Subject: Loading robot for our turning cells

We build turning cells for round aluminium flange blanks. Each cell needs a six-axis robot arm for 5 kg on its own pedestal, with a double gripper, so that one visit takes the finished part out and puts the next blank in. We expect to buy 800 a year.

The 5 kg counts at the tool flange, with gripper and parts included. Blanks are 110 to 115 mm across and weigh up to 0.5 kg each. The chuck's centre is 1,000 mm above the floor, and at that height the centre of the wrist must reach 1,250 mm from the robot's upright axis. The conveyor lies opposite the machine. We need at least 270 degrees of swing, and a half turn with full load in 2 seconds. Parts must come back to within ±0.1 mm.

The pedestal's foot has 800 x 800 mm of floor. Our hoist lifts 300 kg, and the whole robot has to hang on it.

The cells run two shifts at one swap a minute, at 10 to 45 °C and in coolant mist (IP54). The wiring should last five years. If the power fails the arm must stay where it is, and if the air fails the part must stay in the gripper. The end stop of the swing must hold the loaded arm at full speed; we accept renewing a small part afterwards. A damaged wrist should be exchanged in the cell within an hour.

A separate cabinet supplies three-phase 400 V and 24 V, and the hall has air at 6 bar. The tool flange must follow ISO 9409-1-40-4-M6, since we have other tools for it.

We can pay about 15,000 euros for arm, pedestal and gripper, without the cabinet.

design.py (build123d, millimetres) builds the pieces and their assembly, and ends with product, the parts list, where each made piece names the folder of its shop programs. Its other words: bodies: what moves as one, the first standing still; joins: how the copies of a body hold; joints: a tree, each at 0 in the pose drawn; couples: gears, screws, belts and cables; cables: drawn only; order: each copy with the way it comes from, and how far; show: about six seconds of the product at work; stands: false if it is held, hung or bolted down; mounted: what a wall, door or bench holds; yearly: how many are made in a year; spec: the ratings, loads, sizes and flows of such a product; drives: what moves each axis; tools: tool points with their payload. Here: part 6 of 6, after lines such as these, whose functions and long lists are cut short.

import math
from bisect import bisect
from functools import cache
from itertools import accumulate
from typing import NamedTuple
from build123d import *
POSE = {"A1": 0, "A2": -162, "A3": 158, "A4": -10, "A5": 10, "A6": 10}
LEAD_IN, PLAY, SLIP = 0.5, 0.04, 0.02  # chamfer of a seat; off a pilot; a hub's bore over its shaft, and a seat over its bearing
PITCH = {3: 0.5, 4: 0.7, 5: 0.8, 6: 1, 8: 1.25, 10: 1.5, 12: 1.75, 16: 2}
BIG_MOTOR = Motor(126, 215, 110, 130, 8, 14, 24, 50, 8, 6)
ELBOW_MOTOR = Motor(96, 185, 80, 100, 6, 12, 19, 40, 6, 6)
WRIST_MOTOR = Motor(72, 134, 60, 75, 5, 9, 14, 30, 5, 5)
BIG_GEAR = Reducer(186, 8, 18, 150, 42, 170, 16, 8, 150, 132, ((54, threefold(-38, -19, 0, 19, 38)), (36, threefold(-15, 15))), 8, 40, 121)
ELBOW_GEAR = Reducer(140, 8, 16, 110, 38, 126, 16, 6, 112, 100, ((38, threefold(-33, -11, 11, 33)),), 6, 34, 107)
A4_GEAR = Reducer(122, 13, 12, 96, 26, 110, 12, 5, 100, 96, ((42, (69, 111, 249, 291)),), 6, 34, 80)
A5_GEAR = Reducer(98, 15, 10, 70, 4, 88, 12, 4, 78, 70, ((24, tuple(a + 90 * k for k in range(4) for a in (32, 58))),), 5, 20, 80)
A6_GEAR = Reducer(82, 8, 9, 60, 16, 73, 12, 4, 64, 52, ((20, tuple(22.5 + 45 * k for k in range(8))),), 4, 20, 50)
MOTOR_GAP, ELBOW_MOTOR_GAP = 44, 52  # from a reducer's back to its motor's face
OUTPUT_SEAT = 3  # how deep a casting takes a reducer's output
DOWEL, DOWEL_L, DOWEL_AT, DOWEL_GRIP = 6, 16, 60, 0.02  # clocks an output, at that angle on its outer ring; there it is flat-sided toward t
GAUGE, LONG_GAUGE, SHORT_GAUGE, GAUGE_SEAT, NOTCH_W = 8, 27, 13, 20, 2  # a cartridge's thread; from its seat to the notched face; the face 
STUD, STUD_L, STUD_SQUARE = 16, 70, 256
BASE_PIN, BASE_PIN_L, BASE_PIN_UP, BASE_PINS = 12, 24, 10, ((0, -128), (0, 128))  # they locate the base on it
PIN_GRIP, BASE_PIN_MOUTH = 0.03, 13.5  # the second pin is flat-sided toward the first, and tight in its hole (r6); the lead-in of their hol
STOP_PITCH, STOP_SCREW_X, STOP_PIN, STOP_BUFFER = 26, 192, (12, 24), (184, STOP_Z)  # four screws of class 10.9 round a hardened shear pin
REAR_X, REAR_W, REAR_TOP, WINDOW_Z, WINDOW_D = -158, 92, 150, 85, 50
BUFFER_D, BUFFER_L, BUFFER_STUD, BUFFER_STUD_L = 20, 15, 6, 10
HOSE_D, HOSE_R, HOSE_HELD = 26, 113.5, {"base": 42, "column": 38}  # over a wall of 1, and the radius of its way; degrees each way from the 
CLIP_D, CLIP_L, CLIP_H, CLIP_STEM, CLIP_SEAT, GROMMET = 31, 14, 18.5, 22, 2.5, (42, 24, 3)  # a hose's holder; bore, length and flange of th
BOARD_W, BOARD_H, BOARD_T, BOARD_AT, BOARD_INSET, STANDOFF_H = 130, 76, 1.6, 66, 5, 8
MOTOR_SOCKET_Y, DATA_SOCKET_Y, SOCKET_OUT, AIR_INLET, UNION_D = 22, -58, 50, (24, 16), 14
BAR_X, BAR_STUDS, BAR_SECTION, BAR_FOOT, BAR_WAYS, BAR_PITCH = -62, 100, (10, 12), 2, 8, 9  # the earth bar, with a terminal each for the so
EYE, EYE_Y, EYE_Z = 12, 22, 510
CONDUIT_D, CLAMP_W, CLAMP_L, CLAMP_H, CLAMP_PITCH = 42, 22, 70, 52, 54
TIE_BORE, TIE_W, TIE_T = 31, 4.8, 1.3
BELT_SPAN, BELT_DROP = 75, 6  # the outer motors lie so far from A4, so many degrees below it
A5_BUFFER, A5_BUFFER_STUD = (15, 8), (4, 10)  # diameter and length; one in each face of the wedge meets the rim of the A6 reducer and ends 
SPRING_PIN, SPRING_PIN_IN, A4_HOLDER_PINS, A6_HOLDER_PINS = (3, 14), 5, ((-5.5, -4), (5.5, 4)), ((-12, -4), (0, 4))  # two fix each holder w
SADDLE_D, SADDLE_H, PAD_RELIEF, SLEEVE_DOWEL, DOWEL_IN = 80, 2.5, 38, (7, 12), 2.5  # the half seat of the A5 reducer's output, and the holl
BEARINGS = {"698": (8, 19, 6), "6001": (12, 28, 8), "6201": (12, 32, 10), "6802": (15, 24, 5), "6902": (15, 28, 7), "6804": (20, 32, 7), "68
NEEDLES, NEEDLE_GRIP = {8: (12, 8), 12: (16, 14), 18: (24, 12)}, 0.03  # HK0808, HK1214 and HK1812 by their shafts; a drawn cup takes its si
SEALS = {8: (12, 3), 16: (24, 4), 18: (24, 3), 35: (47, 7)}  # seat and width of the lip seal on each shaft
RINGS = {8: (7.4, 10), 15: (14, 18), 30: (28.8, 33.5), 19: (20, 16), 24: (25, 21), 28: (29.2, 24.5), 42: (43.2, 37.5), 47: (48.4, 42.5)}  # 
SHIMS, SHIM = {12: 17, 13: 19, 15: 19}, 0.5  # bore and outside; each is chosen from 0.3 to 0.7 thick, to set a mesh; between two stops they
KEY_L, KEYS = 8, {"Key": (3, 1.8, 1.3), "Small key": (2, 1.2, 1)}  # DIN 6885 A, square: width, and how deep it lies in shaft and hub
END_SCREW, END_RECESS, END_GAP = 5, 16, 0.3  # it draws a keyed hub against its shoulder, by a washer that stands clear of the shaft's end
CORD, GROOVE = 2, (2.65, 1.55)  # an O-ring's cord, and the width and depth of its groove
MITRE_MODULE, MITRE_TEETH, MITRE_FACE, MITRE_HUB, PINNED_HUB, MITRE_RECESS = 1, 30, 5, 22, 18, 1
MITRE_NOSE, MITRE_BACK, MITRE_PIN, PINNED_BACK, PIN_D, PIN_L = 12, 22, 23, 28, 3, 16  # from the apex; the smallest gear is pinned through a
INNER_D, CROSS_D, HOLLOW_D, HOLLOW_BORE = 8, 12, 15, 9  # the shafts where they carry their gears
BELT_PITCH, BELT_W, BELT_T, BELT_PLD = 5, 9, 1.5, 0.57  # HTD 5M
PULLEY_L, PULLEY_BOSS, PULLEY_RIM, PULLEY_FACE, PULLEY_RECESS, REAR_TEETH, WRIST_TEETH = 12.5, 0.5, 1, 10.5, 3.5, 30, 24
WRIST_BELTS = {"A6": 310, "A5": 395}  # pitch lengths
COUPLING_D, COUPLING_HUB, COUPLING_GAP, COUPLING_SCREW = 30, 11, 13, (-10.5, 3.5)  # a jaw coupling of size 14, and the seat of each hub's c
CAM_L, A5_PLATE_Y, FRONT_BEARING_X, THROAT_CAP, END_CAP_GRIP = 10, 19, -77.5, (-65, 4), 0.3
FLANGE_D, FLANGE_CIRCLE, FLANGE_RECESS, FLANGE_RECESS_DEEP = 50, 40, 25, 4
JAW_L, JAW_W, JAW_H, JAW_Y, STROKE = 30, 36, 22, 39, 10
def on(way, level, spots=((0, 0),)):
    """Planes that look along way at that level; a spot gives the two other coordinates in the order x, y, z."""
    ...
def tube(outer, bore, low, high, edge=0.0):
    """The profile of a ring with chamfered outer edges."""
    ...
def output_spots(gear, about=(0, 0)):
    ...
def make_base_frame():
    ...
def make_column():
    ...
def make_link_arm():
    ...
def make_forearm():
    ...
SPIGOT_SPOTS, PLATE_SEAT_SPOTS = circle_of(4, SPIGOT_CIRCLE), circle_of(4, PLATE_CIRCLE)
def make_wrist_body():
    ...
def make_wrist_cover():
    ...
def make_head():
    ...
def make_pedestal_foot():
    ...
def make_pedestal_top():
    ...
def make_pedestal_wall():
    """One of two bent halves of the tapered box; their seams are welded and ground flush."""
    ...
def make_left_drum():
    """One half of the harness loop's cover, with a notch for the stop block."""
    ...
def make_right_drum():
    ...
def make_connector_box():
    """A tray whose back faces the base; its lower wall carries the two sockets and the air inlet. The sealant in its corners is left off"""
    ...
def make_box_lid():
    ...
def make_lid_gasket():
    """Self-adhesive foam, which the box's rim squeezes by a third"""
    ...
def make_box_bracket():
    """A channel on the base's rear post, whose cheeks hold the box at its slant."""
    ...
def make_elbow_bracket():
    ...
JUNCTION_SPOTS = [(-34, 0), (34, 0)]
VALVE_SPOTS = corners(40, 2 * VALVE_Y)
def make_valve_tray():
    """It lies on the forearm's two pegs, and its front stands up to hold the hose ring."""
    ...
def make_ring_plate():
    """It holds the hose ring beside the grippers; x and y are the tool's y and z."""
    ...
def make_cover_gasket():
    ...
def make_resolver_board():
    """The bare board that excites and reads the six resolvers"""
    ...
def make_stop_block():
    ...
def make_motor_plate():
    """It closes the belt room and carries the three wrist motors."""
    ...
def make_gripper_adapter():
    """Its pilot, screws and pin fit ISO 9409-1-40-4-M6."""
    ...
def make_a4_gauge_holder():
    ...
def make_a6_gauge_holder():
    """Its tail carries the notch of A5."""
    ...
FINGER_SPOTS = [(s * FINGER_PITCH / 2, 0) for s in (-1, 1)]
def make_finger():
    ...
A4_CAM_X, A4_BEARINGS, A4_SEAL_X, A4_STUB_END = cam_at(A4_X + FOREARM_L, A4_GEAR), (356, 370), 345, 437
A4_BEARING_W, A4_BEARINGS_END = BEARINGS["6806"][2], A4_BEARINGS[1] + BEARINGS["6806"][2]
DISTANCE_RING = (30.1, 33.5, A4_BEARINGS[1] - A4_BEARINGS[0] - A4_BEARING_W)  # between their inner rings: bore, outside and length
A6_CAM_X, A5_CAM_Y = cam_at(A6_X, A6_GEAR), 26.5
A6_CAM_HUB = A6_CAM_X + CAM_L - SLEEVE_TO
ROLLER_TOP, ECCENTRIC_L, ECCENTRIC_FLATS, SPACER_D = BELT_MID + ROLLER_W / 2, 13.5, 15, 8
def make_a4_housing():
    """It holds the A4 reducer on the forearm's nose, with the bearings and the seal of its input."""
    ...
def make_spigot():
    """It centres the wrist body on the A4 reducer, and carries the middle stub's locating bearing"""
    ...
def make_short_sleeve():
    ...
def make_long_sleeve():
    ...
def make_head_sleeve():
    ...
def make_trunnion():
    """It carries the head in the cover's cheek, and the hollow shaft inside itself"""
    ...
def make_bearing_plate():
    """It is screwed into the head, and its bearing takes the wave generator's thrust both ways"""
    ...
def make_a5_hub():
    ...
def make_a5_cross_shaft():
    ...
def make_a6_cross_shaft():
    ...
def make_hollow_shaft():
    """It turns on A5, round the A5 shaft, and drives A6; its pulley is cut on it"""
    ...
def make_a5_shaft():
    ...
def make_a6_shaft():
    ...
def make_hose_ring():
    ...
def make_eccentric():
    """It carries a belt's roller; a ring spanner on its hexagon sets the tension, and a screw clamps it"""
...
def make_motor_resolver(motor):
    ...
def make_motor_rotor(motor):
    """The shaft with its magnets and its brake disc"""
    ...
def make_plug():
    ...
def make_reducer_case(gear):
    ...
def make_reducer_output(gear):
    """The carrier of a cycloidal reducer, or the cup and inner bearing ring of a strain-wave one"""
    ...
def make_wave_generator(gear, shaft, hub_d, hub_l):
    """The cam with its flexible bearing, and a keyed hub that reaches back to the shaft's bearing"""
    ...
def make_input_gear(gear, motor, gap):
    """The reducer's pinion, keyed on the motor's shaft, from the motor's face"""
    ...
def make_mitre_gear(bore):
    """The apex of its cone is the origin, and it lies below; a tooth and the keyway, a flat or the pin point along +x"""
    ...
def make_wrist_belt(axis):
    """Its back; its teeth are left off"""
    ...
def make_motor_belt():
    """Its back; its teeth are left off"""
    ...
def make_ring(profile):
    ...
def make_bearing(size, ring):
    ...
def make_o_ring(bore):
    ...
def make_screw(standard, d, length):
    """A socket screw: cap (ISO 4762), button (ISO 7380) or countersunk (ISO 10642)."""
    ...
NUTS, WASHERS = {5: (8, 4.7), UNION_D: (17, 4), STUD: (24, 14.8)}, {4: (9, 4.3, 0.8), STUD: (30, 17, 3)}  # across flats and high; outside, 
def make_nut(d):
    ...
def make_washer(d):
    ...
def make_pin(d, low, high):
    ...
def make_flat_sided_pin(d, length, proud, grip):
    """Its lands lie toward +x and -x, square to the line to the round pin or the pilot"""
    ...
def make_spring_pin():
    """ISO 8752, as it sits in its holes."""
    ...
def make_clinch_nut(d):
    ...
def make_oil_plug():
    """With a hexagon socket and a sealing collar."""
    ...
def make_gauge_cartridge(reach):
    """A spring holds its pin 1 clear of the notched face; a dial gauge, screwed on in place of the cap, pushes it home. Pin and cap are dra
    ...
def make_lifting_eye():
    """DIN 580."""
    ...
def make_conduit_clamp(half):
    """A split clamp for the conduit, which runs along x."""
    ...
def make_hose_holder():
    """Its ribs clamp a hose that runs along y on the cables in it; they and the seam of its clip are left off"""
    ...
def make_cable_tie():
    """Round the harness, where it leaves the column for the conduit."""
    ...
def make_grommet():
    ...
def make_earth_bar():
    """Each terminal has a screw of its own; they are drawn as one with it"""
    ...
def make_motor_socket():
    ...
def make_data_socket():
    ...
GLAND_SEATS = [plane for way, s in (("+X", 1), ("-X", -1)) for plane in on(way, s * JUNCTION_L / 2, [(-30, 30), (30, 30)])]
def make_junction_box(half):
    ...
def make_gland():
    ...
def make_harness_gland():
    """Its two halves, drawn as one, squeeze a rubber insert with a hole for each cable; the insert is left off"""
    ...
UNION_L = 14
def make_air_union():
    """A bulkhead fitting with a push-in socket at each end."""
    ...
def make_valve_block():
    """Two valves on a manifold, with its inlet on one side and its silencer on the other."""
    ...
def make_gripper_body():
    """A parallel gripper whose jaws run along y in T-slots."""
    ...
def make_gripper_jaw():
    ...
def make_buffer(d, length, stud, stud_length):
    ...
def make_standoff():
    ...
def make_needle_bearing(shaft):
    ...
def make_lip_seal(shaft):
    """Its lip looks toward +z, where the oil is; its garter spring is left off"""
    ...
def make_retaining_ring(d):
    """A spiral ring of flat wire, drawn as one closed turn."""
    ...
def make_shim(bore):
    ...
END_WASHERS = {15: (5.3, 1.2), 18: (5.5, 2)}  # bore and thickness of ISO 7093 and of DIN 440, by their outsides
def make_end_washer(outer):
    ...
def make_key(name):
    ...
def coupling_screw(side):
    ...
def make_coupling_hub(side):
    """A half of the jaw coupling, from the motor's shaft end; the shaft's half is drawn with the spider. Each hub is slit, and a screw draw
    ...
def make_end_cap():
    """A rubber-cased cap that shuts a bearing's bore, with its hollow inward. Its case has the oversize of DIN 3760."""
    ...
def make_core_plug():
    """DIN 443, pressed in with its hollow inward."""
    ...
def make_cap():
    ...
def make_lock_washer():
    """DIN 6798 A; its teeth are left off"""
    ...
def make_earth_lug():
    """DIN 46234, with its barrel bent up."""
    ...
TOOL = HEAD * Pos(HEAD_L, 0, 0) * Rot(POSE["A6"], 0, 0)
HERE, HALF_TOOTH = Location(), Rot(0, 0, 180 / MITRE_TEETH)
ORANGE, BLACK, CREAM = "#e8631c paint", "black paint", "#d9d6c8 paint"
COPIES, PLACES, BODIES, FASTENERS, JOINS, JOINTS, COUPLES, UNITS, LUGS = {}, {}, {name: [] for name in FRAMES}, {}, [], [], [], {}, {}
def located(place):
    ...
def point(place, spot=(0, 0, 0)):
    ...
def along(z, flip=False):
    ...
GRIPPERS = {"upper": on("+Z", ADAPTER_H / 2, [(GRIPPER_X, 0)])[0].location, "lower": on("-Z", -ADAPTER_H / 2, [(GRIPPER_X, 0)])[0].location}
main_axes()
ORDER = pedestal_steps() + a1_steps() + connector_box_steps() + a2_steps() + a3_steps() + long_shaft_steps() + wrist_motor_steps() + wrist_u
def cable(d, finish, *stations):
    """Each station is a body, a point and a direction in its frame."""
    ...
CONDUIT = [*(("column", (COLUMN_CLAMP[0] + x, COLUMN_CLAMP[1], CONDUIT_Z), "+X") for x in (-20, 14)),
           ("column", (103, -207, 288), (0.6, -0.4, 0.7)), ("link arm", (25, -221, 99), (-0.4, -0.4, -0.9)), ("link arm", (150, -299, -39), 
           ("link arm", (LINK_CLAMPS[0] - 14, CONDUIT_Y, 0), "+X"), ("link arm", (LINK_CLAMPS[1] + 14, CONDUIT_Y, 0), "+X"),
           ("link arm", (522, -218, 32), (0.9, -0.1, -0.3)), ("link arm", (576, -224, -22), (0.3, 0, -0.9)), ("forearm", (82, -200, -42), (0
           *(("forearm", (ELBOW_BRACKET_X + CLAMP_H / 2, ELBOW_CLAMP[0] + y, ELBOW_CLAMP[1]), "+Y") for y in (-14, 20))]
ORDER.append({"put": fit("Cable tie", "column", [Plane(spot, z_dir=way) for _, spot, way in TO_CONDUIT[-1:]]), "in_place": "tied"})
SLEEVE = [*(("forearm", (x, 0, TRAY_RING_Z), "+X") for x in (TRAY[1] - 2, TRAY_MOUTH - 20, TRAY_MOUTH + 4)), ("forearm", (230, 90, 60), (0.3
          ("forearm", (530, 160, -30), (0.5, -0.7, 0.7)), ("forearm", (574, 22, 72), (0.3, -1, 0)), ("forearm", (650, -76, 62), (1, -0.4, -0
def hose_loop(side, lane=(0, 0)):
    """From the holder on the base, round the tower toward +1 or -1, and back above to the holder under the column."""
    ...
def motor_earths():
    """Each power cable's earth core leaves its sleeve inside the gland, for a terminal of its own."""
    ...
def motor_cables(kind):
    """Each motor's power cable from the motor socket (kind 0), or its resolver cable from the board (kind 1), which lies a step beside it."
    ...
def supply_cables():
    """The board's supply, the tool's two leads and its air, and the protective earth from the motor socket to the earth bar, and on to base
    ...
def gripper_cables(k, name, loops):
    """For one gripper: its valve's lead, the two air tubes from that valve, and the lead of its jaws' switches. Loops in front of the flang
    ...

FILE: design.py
CABLES = [
    cable(CONDUIT_D, "black plastic", *CONDUIT), *(cable(HOSE_D, "black plastic", *hose_loop(side)) for side in (1, -1)), *motor_cables(0), *motor_earths(), *motor_cables(1),
    *supply_cables(), cable(26, "#2b2b2e rubber", *SLEEVE[1:-2]),
    *gripper_cables(0, "upper", ([((136, -54, 46), (0.8, 1, 0))], [((92, -82, 24), (1, 0.4, -0.25)), ((130, -66, 13), (1, 0.45, -0.2)), ((170, -18, 8), (0.1, 1, 0.3))])),
    *gripper_cables(1, "lower", ([((100, -92, -12), (1, 0.25, -0.9)), ((166, -44, -76), (0.2, 1, -0.1))], [((96, -86, 7), (1, 0.25, -0.5)), ((160, -60, -30), (0.5, 1, -0.4))])),
]


def fitted(name, shape):
    return [place * shape for place in COPIES[name]]


if __name__ == "__main__":
    assembly = Compound(children=[
        *fitted("Pedestal foot", make_pedestal_foot()),  # Pedestal foot
        *fitted("Pedestal wall", make_pedestal_wall()),  # Pedestal wall
        *fitted("Pedestal top", make_pedestal_top()),  # Pedestal top
        *fitted("Locating pin", make_pin(BASE_PIN, 0, BASE_PIN_L)),  # Locating pin
        *fitted("Flat-sided pin", make_flat_sided_pin(BASE_PIN, BASE_PIN_L, BASE_PIN_UP, PIN_GRIP)),  # Flat-sided pin
        *fitted("Flat-sided dowel", make_flat_sided_pin(DOWEL, DOWEL_L, DOWEL_L / 2, DOWEL_GRIP)),  # Flat-sided dowel
        *fitted("Base frame", make_base_frame()),  # Base frame
        *fitted("Column", make_column()),  # Column
        *fitted("Dowel 6x16", make_pin(DOWEL, 0, DOWEL_L)),  # Dowel 6x16
        *fitted("Stop block", make_stop_block()),  # Stop block
        *fitted("Stop pin", make_pin(STOP_PIN[0], 0, STOP_PIN[1])),  # Stop pin
        *fitted("Buffer", make_buffer(BUFFER_D, BUFFER_L, BUFFER_STUD, BUFFER_STUD_L)),  # Buffer
        *fitted("Wrist buffer", make_buffer(*A5_BUFFER, *A5_BUFFER_STUD)),  # Wrist buffer
        *fitted("Big reducer case", make_reducer_case(BIG_GEAR)),  # Big reducer case
        *fitted("Big reducer output", make_reducer_output(BIG_GEAR)),  # Big reducer output
        *fitted("O-ring 147", make_o_ring(147)),  # O-ring 147
        *fitted("O-ring 54", make_o_ring(54)),  # O-ring 54
        *fitted("Harness gland", make_harness_gland()),  # Harness gland
        *fitted("Hose holder", make_hose_holder()),  # Hose holder
        *fitted("Grommet", make_grommet()),  # Grommet
        *fitted("Cable tie", make_cable_tie()),  # Cable tie
        *fitted("Oil plug", make_oil_plug()),  # Oil plug
        *fitted("Left drum", make_left_drum()),  # Left drum
        *fitted("Right drum", make_right_drum()),  # Right drum
        *fitted("Stud", make_pin(STUD, -STUD_L, 0)),  # Stud
        *fitted("Washer M16", make_washer(16)),  # Washer M16
        *fitted("Nut M16", make_nut(16)),  # Nut M16
        *fitted("Big motor case", make_motor_case(BIG_MOTOR)),  # Big motor case
        *fitted("Big motor stator", make_motor_stator(BIG_MOTOR)),  # Big motor stator
        *fitted("Big motor brake", make_motor_brake(BIG_MOTOR)),  # Big motor brake
        *fitted("Big motor resolver", make_motor_resolver(BIG_MOTOR)),  # Big motor resolver
        *fitted("Big motor rotor", make_motor_rotor(BIG_MOTOR)),  # Big motor rotor
        *fitted("O-ring 107", make_o_ring(107)),  # O-ring 107
        *fitted("Big input gear", make_input_gear(BIG_GEAR, BIG_MOTOR, MOTOR_GAP)),  # Big input gear
        *fitted("Power plug", make_plug()),  # Power plug
        *fitted("Signal plug", make_plug()),  # Signal plug
        *fitted("Lifting eye", make_lifting_eye()),  # Lifting eye
        *fitted("Gauge cartridge", make_gauge_cartridge(LONG_GAUGE)),  # Gauge cartridge
        *fitted("Short gauge cartridge", make_gauge_cartridge(SHORT_GAUGE)),  # Short gauge cartridge
        *fitted("A4 gauge holder", make_a4_gauge_holder()),  # A4 gauge holder
        *fitted("A6 gauge holder", make_a6_gauge_holder()),  # A6 gauge holder
        *fitted("Spring pin", make_spring_pin()),  # Spring pin
        *fitted("Conduit clamp foot", make_conduit_clamp("foot")),  # Conduit clamp foot
        *fitted("Conduit clamp cap", make_conduit_clamp("cap")),  # Conduit clamp cap
        *fitted("Lock washer", make_lock_washer()),  # Lock washer
        *fitted("Earth lug", make_earth_lug()),  # Earth lug
        *fitted("Connector box", make_connector_box()),  # Connector box
        *fitted("Clinch nut M5", make_clinch_nut(5)),  # Clinch nut M5
        *fitted("Clinch nut M4", make_clinch_nut(4)),  # Clinch nut M4
        *fitted("Standoff", make_standoff()),  # Standoff
        *fitted("Resolver board", make_resolver_board()),  # Resolver board
        *fitted("Earth stud", make_pin(5, 0, 10)),  # Earth stud
        *fitted("Earth bar", make_earth_bar()),  # Earth bar
        *fitted("Nut M5", make_nut(5)),  # Nut M5
        *fitted("Air union", make_air_union()),  # Air union
        *fitted("Air union nut", make_nut(UNION_D)),  # Air union nut
        *fitted("Motor socket", make_motor_socket()),  # Motor socket
        *fitted("Data socket", make_data_socket()),  # Data socket
        *fitted("Box bracket", make_box_bracket()),  # Box bracket
        *fitted("Box lid", make_box_lid()),  # Box lid
        *fitted("Lid gasket", make_lid_gasket()),  # Lid gasket
        *fitted("Link arm", make_link_arm()),  # Link arm
        *fitted("Core plug", make_core_plug()),  # Core plug
        *fitted("Forearm", make_forearm()),  # Forearm
        *fitted("Elbow reducer case", make_reducer_case(ELBOW_GEAR)),  # Elbow reducer case
        *fitted("Elbow reducer output", make_reducer_output(ELBOW_GEAR)),  # Elbow reducer output
        *fitted("Cap", make_cap()),  # Cap
        *fitted("Elbow bracket", make_elbow_bracket()),  # Elbow bracket
        *fitted("Elbow motor case", make_motor_case(ELBOW_MOTOR)),  # Elbow motor case
        *fitted("Elbow motor stator", make_motor_stator(ELBOW_MOTOR)),  # Elbow motor stator
        *fitted("Elbow motor brake", make_motor_brake(ELBOW_MOTOR)),  # Elbow motor brake
        *fitted("Elbow motor resolver", make_motor_resolver(ELBOW_MOTOR)),  # Elbow motor resolver
        *fitted("Elbow motor rotor", make_motor_rotor(ELBOW_MOTOR)),  # Elbow motor rotor
        *fitted("O-ring 77", make_o_ring(77)),  # O-ring 77
        *fitted("Elbow input gear", make_input_gear(ELBOW_GEAR, ELBOW_MOTOR, ELBOW_MOTOR_GAP)),  # Elbow input gear
        *fitted("A4 housing", make_a4_housing()),  # A4 housing
        *fitted("A4 reducer case", make_reducer_case(A4_GEAR)),  # A4 reducer case
        *fitted("A4 reducer output", make_reducer_output(A4_GEAR)),  # A4 reducer output
        *fitted("A4 wave generator", make_wave_generator(A4_GEAR, 30, 33.5, A4_CAM_X - A4_BEARINGS_END)),  # A4 wave generator
        *fitted("Outer tube", make_outer_tube()),  # Outer tube
        *fitted("Outer socket", make_outer_socket()),  # Outer socket
        *fitted("Outer stub", make_outer_stub()),  # Outer stub
        *fitted("Outer pulley", make_outer_pulley()),  # Outer pulley
        *fitted("Middle tube", make_middle_tube()),  # Middle tube
        *fitted("Middle socket", make_middle_socket()),  # Middle socket
        *fitted("Middle stub", make_middle_stub()),  # Middle stub
        *fitted("Middle pulley", make_middle_pulley()),  # Middle pulley
        *fitted("Inner shaft", make_inner_shaft()),  # Inner shaft
        *fitted("Inner socket", make_inner_socket()),  # Inner socket
        *fitted("Inner stub", make_inner_stub()),  # Inner stub
        *fitted("Motor plate", make_motor_plate()),  # Motor plate
        *fitted("Wrist motor case", make_motor_case(WRIST_MOTOR)),  # Wrist motor case
        *fitted("Wrist motor stator", make_motor_stator(WRIST_MOTOR)),  # Wrist motor stator
        *fitted("Wrist motor brake", make_motor_brake(WRIST_MOTOR)),  # Wrist motor brake
        *fitted("Wrist motor resolver", make_motor_resolver(WRIST_MOTOR)),  # Wrist motor resolver
        *fitted("Wrist motor rotor", make_motor_rotor(WRIST_MOTOR)),  # Wrist motor rotor
        *fitted("A4 motor pulley", make_a4_motor_pulley()),  # A4 motor pulley
        *fitted("A5 motor pulley", make_a5_motor_pulley()),  # A5 motor pulley
        *fitted("Motor belt", make_motor_belt()),  # Motor belt
        *fitted("Washer M4", make_washer(4)),  # Washer M4
        *fitted("Coupling motor hub", make_coupling_hub("motor")),  # Coupling motor hub
        *fitted("Coupling shaft hub", make_coupling_hub("shaft")),  # Coupling shaft hub
        *fitted("Spigot", make_spigot()),  # Spigot
        *fitted("Wrist body", make_wrist_body()),  # Wrist body
        *fitted("End cap", make_end_cap()),  # End cap
        *fitted("Short sleeve", make_short_sleeve()),  # Short sleeve
        *fitted("Long sleeve", make_long_sleeve()),  # Long sleeve
        *fitted("Head sleeve", make_head_sleeve()),  # Head sleeve
        *fitted("A5 cross shaft", make_a5_cross_shaft()),  # A5 cross shaft
        *fitted("A6 cross shaft", make_a6_cross_shaft()),  # A6 cross shaft
        *fitted("Wrist pulley", make_wrist_pulley()),  # Wrist pulley
        *fitted("Head", make_head()),  # Head
        *fitted("A6 shaft", make_a6_shaft()),  # A6 shaft
        *fitted("Mitre gear 8", make_mitre_gear(INNER_D)),  # Mitre gear 8
        *fitted("Mitre gear 12", make_mitre_gear(CROSS_D)),  # Mitre gear 12
        *fitted("Mitre gear 15", make_mitre_gear(HOLLOW_D)),  # Mitre gear 15
        *fitted("Gear pin", make_pin(PIN_D, 0, PIN_L)),  # Gear pin
        *fitted("A6 reducer case", make_reducer_case(A6_GEAR)),  # A6 reducer case
        *fitted("A6 reducer output", make_reducer_output(A6_GEAR)),  # A6 reducer output
        *fitted("A6 wave generator", make_wave_generator(A6_GEAR, CROSS_D, 17, A6_CAM_HUB - CAM_L)),  # A6 wave generator
        *fitted("A5 reducer case", make_reducer_case(A5_GEAR)),  # A5 reducer case
        *fitted("A5 reducer output", make_reducer_output(A5_GEAR)),  # A5 reducer output
        *fitted("A5 wave generator", make_wave_generator(A5_GEAR, HOLLOW_D, 17.5, A5_CAM_Y - A5_PLATE_Y - 5)),  # A5 wave generator
        *fitted("Hollow dowel", make_ring(tuple(tube(SLEEVE_DOWEL[0] + SLIP, 5.4, 0, SLEEVE_DOWEL[1], 0.3)))),  # Hollow dowel
        *fitted("Bearing plate", make_bearing_plate()),  # Bearing plate
        *fitted("A5 hub", make_a5_hub()),  # A5 hub
        *fitted("Trunnion", make_trunnion()),  # Trunnion
        *fitted("Hollow shaft", make_hollow_shaft()),  # Hollow shaft
        *fitted("A5 shaft", make_a5_shaft()),  # A5 shaft
        *fitted("A5 pulley", make_a5_pulley()),  # A5 pulley
        *fitted("A6 belt", make_wrist_belt("A6")),  # A6 belt
        *fitted("A5 belt", make_wrist_belt("A5")),  # A5 belt
        *fitted("Eccentric", make_eccentric()),  # Eccentric
        *fitted("Spacer", make_ring(tuple(tube(SPACER_D, 4.3, 0, PULLEY_L)))),  # Spacer
        *fitted("Distance ring", make_ring(tuple(tube(*DISTANCE_RING[1::-1], 0, DISTANCE_RING[2])))),  # Distance ring
        *fitted("Key", make_key("Key")),  # Key
        *fitted("Small key", make_key("Small key")),  # Small key
        *fitted("Bearing 698 outer ring", make_bearing("698", "outer")),  # Bearing 698 outer ring
        *fitted("Bearing 698 inner ring", make_bearing("698", "inner")),  # Bearing 698 inner ring
        *fitted("Sealed bearing 698 outer ring", make_bearing("698", "outer")),  # Sealed bearing 698 outer ring
        *fitted("Sealed bearing 698 inner ring", make_bearing("698", "inner")),  # Sealed bearing 698 inner ring
        *fitted("Bearing 6001 outer ring", make_bearing("6001", "outer")),  # Bearing 6001 outer ring
        *fitted("Bearing 6001 inner ring", make_bearing("6001", "inner")),  # Bearing 6001 inner ring
        *fitted("Sealed bearing 6001 outer ring", make_bearing("6001", "outer")),  # Sealed bearing 6001 outer ring
        *fitted("Sealed bearing 6001 inner ring", make_bearing("6001", "inner")),  # Sealed bearing 6001 inner ring
        *fitted("Bearing 6201 outer ring", make_bearing("6201", "outer")),  # Bearing 6201 outer ring
        *fitted("Bearing 6201 inner ring", make_bearing("6201", "inner")),  # Bearing 6201 inner ring
        *fitted("Bearing 6802 outer ring", make_bearing("6802", "outer")),  # Bearing 6802 outer ring
        *fitted("Bearing 6802 inner ring", make_bearing("6802", "inner")),  # Bearing 6802 inner ring
        *fitted("Bearing 6902 outer ring", make_bearing("6902", "outer")),  # Bearing 6902 outer ring

        *fitted("Bearing 6902 inner ring", make_bearing("6902", "inner")),  # Bearing 6902 inner ring
        *fitted("Bearing 6804 outer ring", make_bearing("6804", "outer")),  # Bearing 6804 outer ring
        *fitted("Bearing 6804 inner ring", make_bearing("6804", "inner")),  # Bearing 6804 inner ring
        *fitted("Bearing 6805 outer ring", make_bearing("6805", "outer")),  # Bearing 6805 outer ring
        *fitted("Bearing 6805 inner ring", make_bearing("6805", "inner")),  # Bearing 6805 inner ring
        *fitted("Bearing 6806 outer ring", make_bearing("6806", "outer")),  # Bearing 6806 outer ring
        *fitted("Bearing 6806 inner ring", make_bearing("6806", "inner")),  # Bearing 6806 inner ring
        *fitted("Bearing 6807 outer ring", make_bearing("6807", "outer")),  # Bearing 6807 outer ring
        *fitted("Bearing 6807 inner ring", make_bearing("6807", "inner")),  # Bearing 6807 inner ring
        *fitted("Bearing 6808 outer ring", make_bearing("6808", "outer")),  # Bearing 6808 outer ring
        *fitted("Bearing 6808 inner ring", make_bearing("6808", "inner")),  # Bearing 6808 inner ring
        *fitted("Needle bearing 8", make_needle_bearing(8)),  # Needle bearing 8
        *fitted("Needle bearing 12", make_needle_bearing(12)),  # Needle bearing 12
        *fitted("Needle bearing 18", make_needle_bearing(18)),  # Needle bearing 18
        *fitted("Lip seal 8", make_lip_seal(8)),  # Lip seal 8
        *fitted("Lip seal 16", make_lip_seal(16)),  # Lip seal 16
        *fitted("Lip seal 18", make_lip_seal(18)),  # Lip seal 18
        *fitted("Lip seal 35", make_lip_seal(35)),  # Lip seal 35
        *fitted("Retaining ring 8", make_retaining_ring(8)),  # Retaining ring 8
        *fitted("Retaining ring 15", make_retaining_ring(15)),  # Retaining ring 15
        *fitted("Retaining ring 19", make_retaining_ring(19)),  # Retaining ring 19
        *fitted("Retaining ring 24", make_retaining_ring(24)),  # Retaining ring 24
        *fitted("Retaining ring 28", make_retaining_ring(28)),  # Retaining ring 28
        *fitted("Retaining ring 30", make_retaining_ring(30)),  # Retaining ring 30
        *fitted("Retaining ring 42", make_retaining_ring(42)),  # Retaining ring 42
        *fitted("Retaining ring 47", make_retaining_ring(47)),  # Retaining ring 47
        *fitted("Shim 12", make_shim(12)),  # Shim 12
        *fitted("Shim 13", make_shim(13)),  # Shim 13
        *fitted("Shim 15", make_shim(15)),  # Shim 15
        *fitted("End washer 15", make_end_washer(15)),  # End washer 15
        *fitted("End washer 18", make_end_washer(18)),  # End washer 18
        *fitted("O-ring 32", make_o_ring(32)),  # O-ring 32
        *fitted("O-ring 37", make_o_ring(37)),  # O-ring 37
        *fitted("O-ring 57", make_o_ring(57)),  # O-ring 57
        *fitted("O-ring 62", make_o_ring(62)),  # O-ring 62
        *fitted("O-ring 74", make_o_ring(74)),  # O-ring 74
        *fitted("O-ring 93", make_o_ring(93)),  # O-ring 93
        *fitted("Cover gasket", make_cover_gasket()),  # Cover gasket
        *fitted("Wrist cover", make_wrist_cover()),  # Wrist cover
        *fitted("Valve tray", make_valve_tray()),  # Valve tray
        *fitted("Hose ring", make_hose_ring()),  # Hose ring
        *fitted("Junction box", make_junction_box("base")),  # Junction box
        *fitted("Junction box lid", make_junction_box("lid")),  # Junction box lid
        *fitted("Valve block", make_valve_block()),  # Valve block
        *fitted("Gland", make_gland()),  # Gland
        *fitted("Tool flange", make_tool_flange()),  # Tool flange
        *fitted("Gripper adapter", make_gripper_adapter()),  # Gripper adapter
        *fitted("Ring plate", make_ring_plate()),  # Ring plate
        *fitted("Gripper body", make_gripper_body()),  # Gripper body
        *fitted("Gripper jaw", make_gripper_jaw()),  # Gripper jaw
        *fitted("Finger", make_finger()),  # Finger
        *fitted("Bright screw M4x12", make_screw("ISO4762", 4, 12)),  # Bright screw M4x12
        *fitted("Bright screw M5x12", make_screw("ISO4762", 5, 12)),  # Bright screw M5x12
        *fitted("Bright screw M5x16", make_screw("ISO4762", 5, 16)),  # Bright screw M5x16
        *fitted("Bright screw M5x45", make_screw("ISO4762", 5, 45)),  # Bright screw M5x45
        *fitted("Bright screw M5x50", make_screw("ISO4762", 5, 50)),  # Bright screw M5x50
        *fitted("Button screw M3x8", make_screw("ISO7380", 3, 8)),  # Button screw M3x8
        *fitted("Button screw M4x10", make_screw("ISO7380", 4, 10)),  # Button screw M4x10
        *fitted("Button screw M5x8", make_screw("ISO7380", 5, 8)),  # Button screw M5x8
        *fitted("Button screw M5x10", make_screw("ISO7380", 5, 10)),  # Button screw M5x10
        *fitted("Button screw M5x12", make_screw("ISO7380", 5, 12)),  # Button screw M5x12
        *fitted("Countersunk screw M4x20", make_screw("ISO10642", 4, 20)),  # Countersunk screw M4x20
        *fitted("Countersunk screw M4x35", make_screw("ISO10642", 4, 35)),  # Countersunk screw M4x35
        *fitted("Painted screw M4x16", make_screw("ISO4762", 4, 16)),  # Painted screw M4x16
        *fitted("Painted screw M5x20", make_screw("ISO4762", 5, 20)),  # Painted screw M5x20
        *fitted("Painted screw M5x25", make_screw("ISO4762", 5, 25)),  # Painted screw M5x25
        *fitted("Painted screw M6x25", make_screw("ISO4762", 6, 25)),  # Painted screw M6x25
        *fitted("Painted screw M6x30", make_screw("ISO4762", 6, 30)),  # Painted screw M6x30
        *fitted("Painted screw M6x35", make_screw("ISO4762", 6, 35)),  # Painted screw M6x35
        *fitted("Painted screw M8x35", make_screw("ISO4762", 8, 35)),  # Painted screw M8x35
        *fitted("Painted screw M8x55", make_screw("ISO4762", 8, 55)),  # Painted screw M8x55
        *fitted("Screw M3x6", make_screw("ISO4762", 3, 6)),  # Screw M3x6
        *fitted("Screw M3x10", make_screw("ISO4762", 3, 10)),  # Screw M3x10
        *fitted("Screw M4x8", make_screw("ISO4762", 4, 8)),  # Screw M4x8
        *fitted("Screw M4x10", make_screw("ISO4762", 4, 10)),  # Screw M4x10
        *fitted("Screw M4x12", make_screw("ISO4762", 4, 12)),  # Screw M4x12
        *fitted("Screw M4x16", make_screw("ISO4762", 4, 16)),  # Screw M4x16
        *fitted("Screw M5x10", make_screw("ISO4762", 5, 10)),  # Screw M5x10
        *fitted("Screw M5x12", make_screw("ISO4762", 5, 12)),  # Screw M5x12
        *fitted("Screw M5x16", make_screw("ISO4762", 5, 16)),  # Screw M5x16
        *fitted("Screw M5x40", make_screw("ISO4762", 5, 40)),  # Screw M5x40
        *fitted("Screw M6x12", make_screw("ISO4762", 6, 12)),  # Screw M6x12
        *fitted("Screw M6x16", make_screw("ISO4762", 6, 16)),  # Screw M6x16
        *fitted("Screw M6x25", make_screw("ISO4762", 6, 25)),  # Screw M6x25
        *fitted("Screw M6x55", make_screw("ISO4762", 6, 55)),  # Screw M6x55
        *fitted("Screw M8x30", make_screw("ISO4762", 8, 30)),  # Screw M8x30
        *fitted("Screw M8x35", make_screw("ISO4762", 8, 35)),  # Screw M8x35
        *fitted("Screw M8x55", make_screw("ISO4762", 8, 55)),  # Screw M8x55
    ])


def made(material, finish, *names):
    return {name: {"folder": name.lower().replace(" ", "_"), "material": material, "finish": finish} for name in names}


def thread(plane, d, length, male=False, pitch=None):
    return {"male": male, "d": d, "pitch": pitch or PITCH[d], "from": point(located(plane)), "to": point(located(plane), (0, 0, -length))}


def bought(name, finish, material, grams, threads=()):
    return {"bought": name, "finish": finish, "material": material, "grams": grams, **({"threads": list(threads)} if threads else {})}


def motor_pieces(size, motor, name, grams):
    sockets = [thread(mouth.offset(10), PLUG_THREAD, 10, True, 1) for mouth in motor_sockets(motor)]
    return {f"{size} motor {part}": bought(name, finish, material, round(share * grams), threads) for part, finish, material, share, threads in (
        ("case", BLACK, "aluminium", 0.37, sockets), ("stator", "copper", "steel", 0.33, ()), ("brake", "zinc steel", "steel", 0.09, ()), ("resolver", "steel", "steel", 0.02, ()),
        ("rotor", "steel", "steel", 0.19, [thread(along(motor.reach), motor.tap, 3 * motor.tap)]))}


def reducer_pieces(size, gear, name, case, output, drive):
    taps = [thread(plane, gear.tap, 2 * gear.tap) for plane in on("+Z", 0, output_spots(gear))] + [thread(plane, 3, 6) for plane in on("+Z", -OUTPUT_SEAT, SPIGOT_SPOTS) if gear is A4_GEAR]
    return {f"{size} reducer case": bought(name, ORANGE, "steel", case), f"{size} reducer output": bought(name, "steel", "steel", output, taps),
            f"{size} {'input gear' if gear.ratio > 100 else 'wave generator'}": bought(name, "steel", "steel", drive)}


def drive(joint, rated, peak, speed, **more):
    return {"joint": joint, "by": UNITS[joint]["by"], "rated": rated, "peak": peak, "speed": speed, "brake": True, **more}


def stance(*angles, **jaws):
    return {**{axis: angle - POSE[axis] for axis, angle in zip(POSE, angles)}, **{f"{name} jaw {k}": shut for name, shut in jaws.items() for k in (1, 2)}}


GRIPPER = "parallel gripper with pneumatic cylinder and a closing spring that keeps the grip without air, 6 bar, 120 N a jaw, with two jaw switches 24 V"
JUNCTION_BOX = "junction box IP65 with terminals, brass inserts and four lid screws"
PIECES = {
    **made("mild steel S235", CREAM, "Pedestal foot", "Pedestal wall", "Pedestal top"),
    **made("ductile iron", ORANGE, "Base frame"),
    **made("aluminium A356", ORANGE, "Column", "Link arm", "Forearm", "Wrist body", "Wrist cover", "Head"),
    **made("aluminium 6061-T6", ORANGE, "A4 housing"),
    **made("aluminium 6061-T6", BLACK, "Motor plate"),
    **made("steel DC01", BLACK, "Left drum", "Right drum", "Connector box", "Box lid"),
    **made("mild steel S235", BLACK, "Box bracket", "Elbow bracket", "Stop block"),
    **made("mild steel S235", "zinc steel", "Valve tray", "Ring plate"),
    **made("aluminium 6061-T6", "aluminium", "Gripper adapter", "Spigot", "Bearing plate", "A4 gauge holder", "A6 gauge holder"),
    **made("aluminium 7075-T6", "aluminium", "Wrist pulley", "A5 pulley", "Middle pulley", "Outer pulley", "A4 motor pulley", "A5 motor pulley"),
    **made("hardened shaft steel", "steel", "Outer tube", "Middle tube", "Inner shaft", "Inner stub", "A5 shaft"),
    **made("steel C45", "steel", "Outer socket", "Middle socket", "Inner socket", "Outer stub", "Middle stub", "A5 cross shaft", "A6 cross shaft", "Hollow shaft", "A6 shaft", "A5 hub", "Short sleeve", "Long sleeve", "Head sleeve", "Trunnion", "Eccentric"),
    **made("steel C45", "nickel", "Tool flange"),
    **made("alloy steel 42CrMo4", "blackened steel", "Finger"),
    **made("acetal (POM)", "white plastic", "Hose ring"),
    **made("rubber NBR", "black rubber", "Cover gasket"),
    **made("foam", "black foam", "Lid gasket"),
    **made("FR4", "green plastic", "Resolver board"),
    **motor_pieces("Big", BIG_MOTOR, "AC servomotor 400 V 1.7 kW 5.5 Nm with 24 V brake 9 Nm, resolver, PTC thermal protector and double-lip FKM shaft seal against gear oil", 11000),
    **motor_pieces("Elbow", ELBOW_MOTOR, "AC servomotor 400 V 1 kW 2.6 Nm with 24 V brake 4.5 Nm, resolver, PTC thermal protector and double-lip FKM shaft seal against gear oil", 5400),
    **motor_pieces("Wrist", WRIST_MOTOR, "AC servomotor 400 V 0.5 kW 1 Nm with 24 V brake 1.3 Nm, resolver and PTC thermal protector", 2100),
    **reducer_pieces("Big", BIG_GEAR, "cycloidal reducer 600 Nm, peak 1500 Nm, 121:1, with main bearings and oil seal", 3600, 4900, 400),
    **reducer_pieces("Elbow", ELBOW_GEAR, "cycloidal reducer 245 Nm, peak 612 Nm, 107:1, with main bearings and oil seal", 1600, 1950, 250),
    **reducer_pieces("A4", A4_GEAR, "strain wave reducer size 25, 80:1, hollow, with cross-roller bearing and seal", 700, 520, 180),
    **reducer_pieces("A5", A5_GEAR, "strain wave reducer size 20, 80:1, flat, with cross-roller bearing and seal", 480, 330, 90),
    **reducer_pieces("A6", A6_GEAR, "strain wave reducer size 17, 50:1, with cross-roller bearing and seal", 400, 240, 60),
    **{f"Mitre gear {bore}": bought(f"mitre gear m{MITRE_MODULE} z{MITRE_TEETH}, case-hardened, bore {bore} with {drive_}", "steel", "steel", grams)
       for bore, drive_, grams in ((INNER_D, "pin hole", 40), (CROSS_D, "keyway", 28), (HOLLOW_D, "two flats", 25))},
    **{f"{name} belt": bought(f"timing belt HTD {length}-5M-{BELT_W}", "black rubber", "rubber", 10) for name, length in {"Motor": 2 * BELT_SPAN + REAR_TEETH * BELT_PITCH, **WRIST_BELTS}.items()},
    # Bearings in the oil rooms are open, and those outside them sealed and greased
    # Those that run at motor speed have the clearance C3 for their tight inner ring, or C4 where that ring sits on aluminium or both rings are tight
    **{f"{kind} {size} {ring} ring": bought(f"ball bearing {size}{kind_}, " + " x ".join(map(str, BEARINGS[size])), "steel", "steel", share * grams) for ring, share in (("outer", 0.75), ("inner", 0.25)) for kind, size, kind_, grams in (
        ("Bearing", "698", " C3, open", 7), ("Bearing", "6001", " C3, open", 21), ("Bearing", "6802", " C3, open", 7), ("Bearing", "6902", " C3, open", 16), ("Bearing", "6806", " C3, open", 24),
        ("Sealed bearing", "698", "-2RS C4, greased", 7), ("Sealed bearing", "6001", "-2RS C3, greased", 22), ("Bearing", "6201", "-2RS C3, greased", 37), ("Bearing", "6804", "-2RS C3, greased", 18),
        ("Bearing", "6805", "-2RS C4, greased", 22), ("Bearing", "6807", "-2RS C4, greased", 29), ("Bearing", "6808", "-2RS N, greased, with ring groove", 33))},
    **{f"Needle bearing {d}": bought(f"needle bearing HK{d:02}{length:02}{'-2RS, greased' if d == 12 else ', open'}", "steel", "steel", round(d * length / 17)) for d, (_, length) in NEEDLES.items()},
    **{f"Lip seal {d}": bought(f"radial lip seal {d} x {outer} x {width}, FKM", "#4a3328 rubber", "rubber FKM", d / 5) for d, (outer, width) in SEALS.items()},
    **{f"Retaining ring {d}": {**bought(f"spiral retaining ring for {'shaft' if groove < d else 'bore'} {d}", "blackened steel", "spring steel", round(d / 35, 1)), "flexible": True} for d, (groove, _) in RINGS.items()},
    **{f"Shim {d}": bought(f"shim ring {d} x {outer} x {SHIM}", "steel", "steel", 0.5) for d, outer in SHIMS.items()},
    **{f"End washer {d}": bought(f"washer {standard} M{END_SCREW}", "zinc steel", "steel", d / 8) for d, standard in zip(END_WASHERS, ("ISO 7093", "DIN 440"))},
    **{f"Coupling {side} hub": bought("backlash-free jaw coupling size 14 with clamping hubs, bores 14 keyed and 12", "aluminium", "aluminium", 22, [thread(coupling_screw(side).offset(-COUPLING_SCREW[1] - 0.5), 3, 9)]) for side in ("motor", "shaft")},
    **{name: bought(f"parallel key DIN 6885 A {width} x {width} x {KEY_L}", "steel", "steel", round(0.055 * width**2, 1)) for name, (width, _, _) in KEYS.items()},
    "Gear pin": {"bought": f"ISO2338 {PIN_D}x{PIN_L}"},
    "Hollow dowel": bought("hollow dowel 7 x 12, for a screw M5", "steel", "steel", 1.5),
    "Spring pin": bought("slotted spring pin ISO 8752 {} x {}".format(*SPRING_PIN), "blackened steel", "spring steel", 0.5),
    "Stop pin": bought("hardened dowel pin ISO 8734 {} x {}".format(*STOP_PIN), "steel", "steel", 21),
    **{name: bought(f"flat-sided dowel pin {d} x {length}, hardened and ground, shank r6", "steel", "steel", grams)
       for name, d, length, grams in (("Flat-sided pin", BASE_PIN, BASE_PIN_L, 17), ("Flat-sided dowel", DOWEL, DOWEL_L, 3))},
    "Distance ring": bought("spacer sleeve {:.0f} x {} x {}, ground".format(*DISTANCE_RING), "steel", "steel", 9),
    "Spacer": bought(f"spacer sleeve {SPACER_D} x 4.3 x {PULLEY_L}", "zinc steel", "steel", 3.5),
    "End cap": bought("sealing end cap 19 x 4, NBR", "black rubber", "rubber NBR", 2),
    **{name: {"bought": f"ORING {name.split()[1]}x{CORD}"} for name in COPIES if name.startswith("O-ring")},
    **FASTENERS,
    **{name: {"bought": size} for name, size in (("Dowel 6x16", "ISO2338 6x16"), ("Locating pin", f"ISO2338 {BASE_PIN}x{BASE_PIN_L}"), ("Stud", f"ROD M{STUD}x{STUD_L}"), ("Earth stud", "STUD M5x10"),
                                                 ("Clinch nut M4", "CLINCH M4"), ("Clinch nut M5", "CLINCH M5"), ("Standoff", f"STANDOFF M3x{STANDOFF_H}"))},
    **{f"Washer M{d}": {"bought": f"ISO7089 M{d}"} for d in WASHERS},
    **{f"Nut M{d}": {"bought": f"ISO4032 M{d}"} for d in (5, STUD)},
    "Buffer": bought("polyurethane buffer 20 x 15 with stud M6", "#e6e2d6 plastic", "TPU", 9, [thread(HERE, BUFFER_STUD, BUFFER_STUD_L, True)]),
    "Wrist buffer": bought("polyurethane buffer {} x {} with stud M{} x {}".format(*A5_BUFFER, *A5_BUFFER_STUD), "#e6e2d6 plastic", "TPU", 4, [thread(HERE, *A5_BUFFER_STUD, True)]),
    "Harness gland": bought("split cable gland with flange and strain relief, for 16 cables", "black plastic", "PA6", 45),
    "Hose holder": bought(f"low holder with strain relief for cables in a braided hose, {HOSE_D} across", "black plastic", "PA6", 6),
    "Grommet": bought(f"cable grommet {WINDOW_D} x {GROMMET[0]}", "black rubber", "rubber NBR", 20),
    "Cable tie": bought(f"cable tie 200 x {TIE_W}", "black plastic", "PA6", 1),
    "Earth bar": bought(f"earth bar with {BAR_WAYS} screw terminals to 10 mm2, for the protective earth", "brass", "brass C360", 70),
    "Air union": bought("bulkhead push-in union M14x1, for tube 6", "nickel", "brass C360", 22, [thread(HERE, UNION_D, UNION_L, True, 1)]),
    "Air union nut": bought("lock nut M14x1", "nickel", "brass C360", 3, [thread(along(NUTS[UNION_D][1]), UNION_D, NUTS[UNION_D][1], pitch=1)]),
    "Gland": {"bought": "GLAND M16", "finish": "light grey plastic"},
    "Lock washer": bought("serrated lock washer DIN 6798 A5.3", "zinc steel", "steel", 0.3),
    "Earth lug": bought("ring cable lug DIN 46234 5-6, for the earth wire", "tin", "copper", 2),
    "Oil plug": bought("screw plug M10 with sealing collar", ORANGE, "steel", 7, [thread(HERE, 10, 8, True)]),
    "Core plug": bought("core plug DIN 443, 32", ORANGE, "steel", 11),
    "Cap": bought("ribbed push-in cap 24", "black plastic", "PA6", 5),  # its ribs are left off
    **{name: bought(f"mastering gauge cartridge M8 with sprung pin and cap, reach {reach}", "zinc steel", "steel", grams, [thread(HERE, GAUGE, GAUGE, True)])
       for name, reach, grams in (("Gauge cartridge", LONG_GAUGE, 30), ("Short gauge cartridge", SHORT_GAUGE, 27))},
    "Lifting eye": bought("lifting eye DIN 580 M12", ORANGE, "steel", 180, [thread(HERE, EYE, 20, True)]),
    **{f"Conduit clamp {half}": bought("split clamp for conduit NW 36", "black plastic", "PA6", 22) for half in ("foot", "cap")},
    **{f"{kind} plug": bought(f"circular {kind.lower()} plug M23, {poles}", "nickel", "zinc", 70, [thread(Plane.XY.offset(10), PLUG_THREAD, 10, pitch=1)])
       for kind, poles in (("Power", "5 poles and earth, keyed at 0 degrees, 630 V 20 A"), ("Signal", "12 poles, keyed at 20 degrees, 160 V"))},
    "Motor socket": bought("industrial connector size 16 B, 32 poles and earth, keyed, 500 V 16 A, for the motor cable", "grey paint", "aluminium", 240),
    "Data socket": bought("flange socket M23, 17 poles, keyed, for the data cable", "nickel", "zinc", 60),
    "Junction box": bought(JUNCTION_BOX, "#deded6 plastic", "ABS", 190, [thread(plane, 16, 5, pitch=1.5) for plane in GLAND_SEATS] + [thread(plane, 4, 7.5) for plane in on("-Z", 0, JUNCTION_SPOTS)]),
    "Junction box lid": bought(JUNCTION_BOX, "#deded6 plastic", "ABS", 60),
    "Valve block": bought("manifold with two bistable solenoid valves 5/2, 24 V 1 W, and silencer", "aluminium", "aluminium", 230, [thread(plane, 4, 8) for plane in on("-Z", 0, VALVE_SPOTS)]),
    "Gripper body": bought(GRIPPER, "aluminium", "aluminium", 480),
    "Gripper jaw": bought(GRIPPER, "steel", "steel", 130, [thread(plane, 4, 11) for plane in on("+Z", JAW_H, FINGER_SPOTS)]),
}

product = {
    "name": "Six-axis industrial robot for 5 kg, on a pedestal, with a double gripper",
    "yearly": 800,
    "pieces": PIECES,
    "bodies": BODIES,
    "joins": JOINS,  # hubs and plugs of aluminium, or in it, also get retaining compound against heat
    "joints": JOINTS,
    "couples": COUPLES,  # A4 also turns the gears of A5 and A6 a little, and A5 those of A6; the controller allows for that, and the couples leave it out
    "drives": [drive("A1", 530, 1450, 154), drive("A2", 530, 1450, 154), drive("A3", 220, 500, 228), drive("A4", 44, 96, 343), drive("A5", 29, 56, 384, **{"with": "A4"}), drive("A6", 21, 44, 721, **{"with": "A4"}),
               *(drive(f"{name} jaw {k}", 120, 120, 100, brake=False) for name in GRIPPERS for k in (1, 2))],
    "tools": [{"on": "Tool flange-1", "at": point(TOOL), "payload_kg": 5}],
    # Supply, from the controller in its own cabinet, which holds the fuses, and whose stop button cuts the drives and lets the brakes fall in:
    #   motor socket: six inverters, 400 V three-phase, 16 A peak each; 24 V 4 A for the brakes; protective earth to the earth bar, whose studs earth the box, and from there to each motor,
    #     and to the base, the column, the link arm and the forearm, with one wire on each terminal or screw; serrated washers earth the drums, the bracket and the lid, and the bare faces under the base earth the pedestal
    #   data socket: 24 V 0.3 A for the resolver board, and its RS-485 link; 24 V 1 A and the signals of the junction box
    #   air union: 6 bar
    # Each motor: a power cable (highly flexible single cores in a braided sleeve: 3 x 1.5 mm2 and the brake's 2 x 0.5 from the motor socket, 1.5 from the earth bar),
    #   and a screened resolver cable (3 pairs, and a fourth for its PTC) from the board, which reports a hot winding
    # In the drum they all lie in two heavy braided hoses of polyamide monofilament, greased and clamped at both ends, which take the wear
    # Those of A3 to A6 run through the conduit, with the junction box's two leads, the air line and the earth wire
    # Valves and jaw switches: 24 V from the junction box; two air tubes and a switch lead for each gripper, in the sleeve along the forearm
    "cables": CABLES,
    "order": ORDER,
    "show": [{"move": stance(-80, -95, 100, 0, 45, 0), "seconds": 1.3}, {"move": stance(-80, -50, 85, 0, -35, 0), "seconds": 0.8}, {"move": stance(-80, -50, 85, 0, -35, 0, lower=STROKE), "seconds": 0.3},
             {"move": stance(0, -100, 95, 70, 50, 90), "seconds": 1}, {"move": stance(80, -55, 80, 0, -25, 180), "seconds": 1}, {"move": stance(80, -55, 80, 0, -25, 180, upper=STROKE, lower=0), "seconds": 0.3},
             {"move": stance(*POSE.values(), upper=0), "seconds": 1.4}],
    "stands": False,
    "mounted": ["Pedestal foot-1"],
    "spec": {"grams": 234000, "volts": 400, "mates": [["Tool flange-1", f"PCD {FLANGE_CIRCLE}"]]},
}
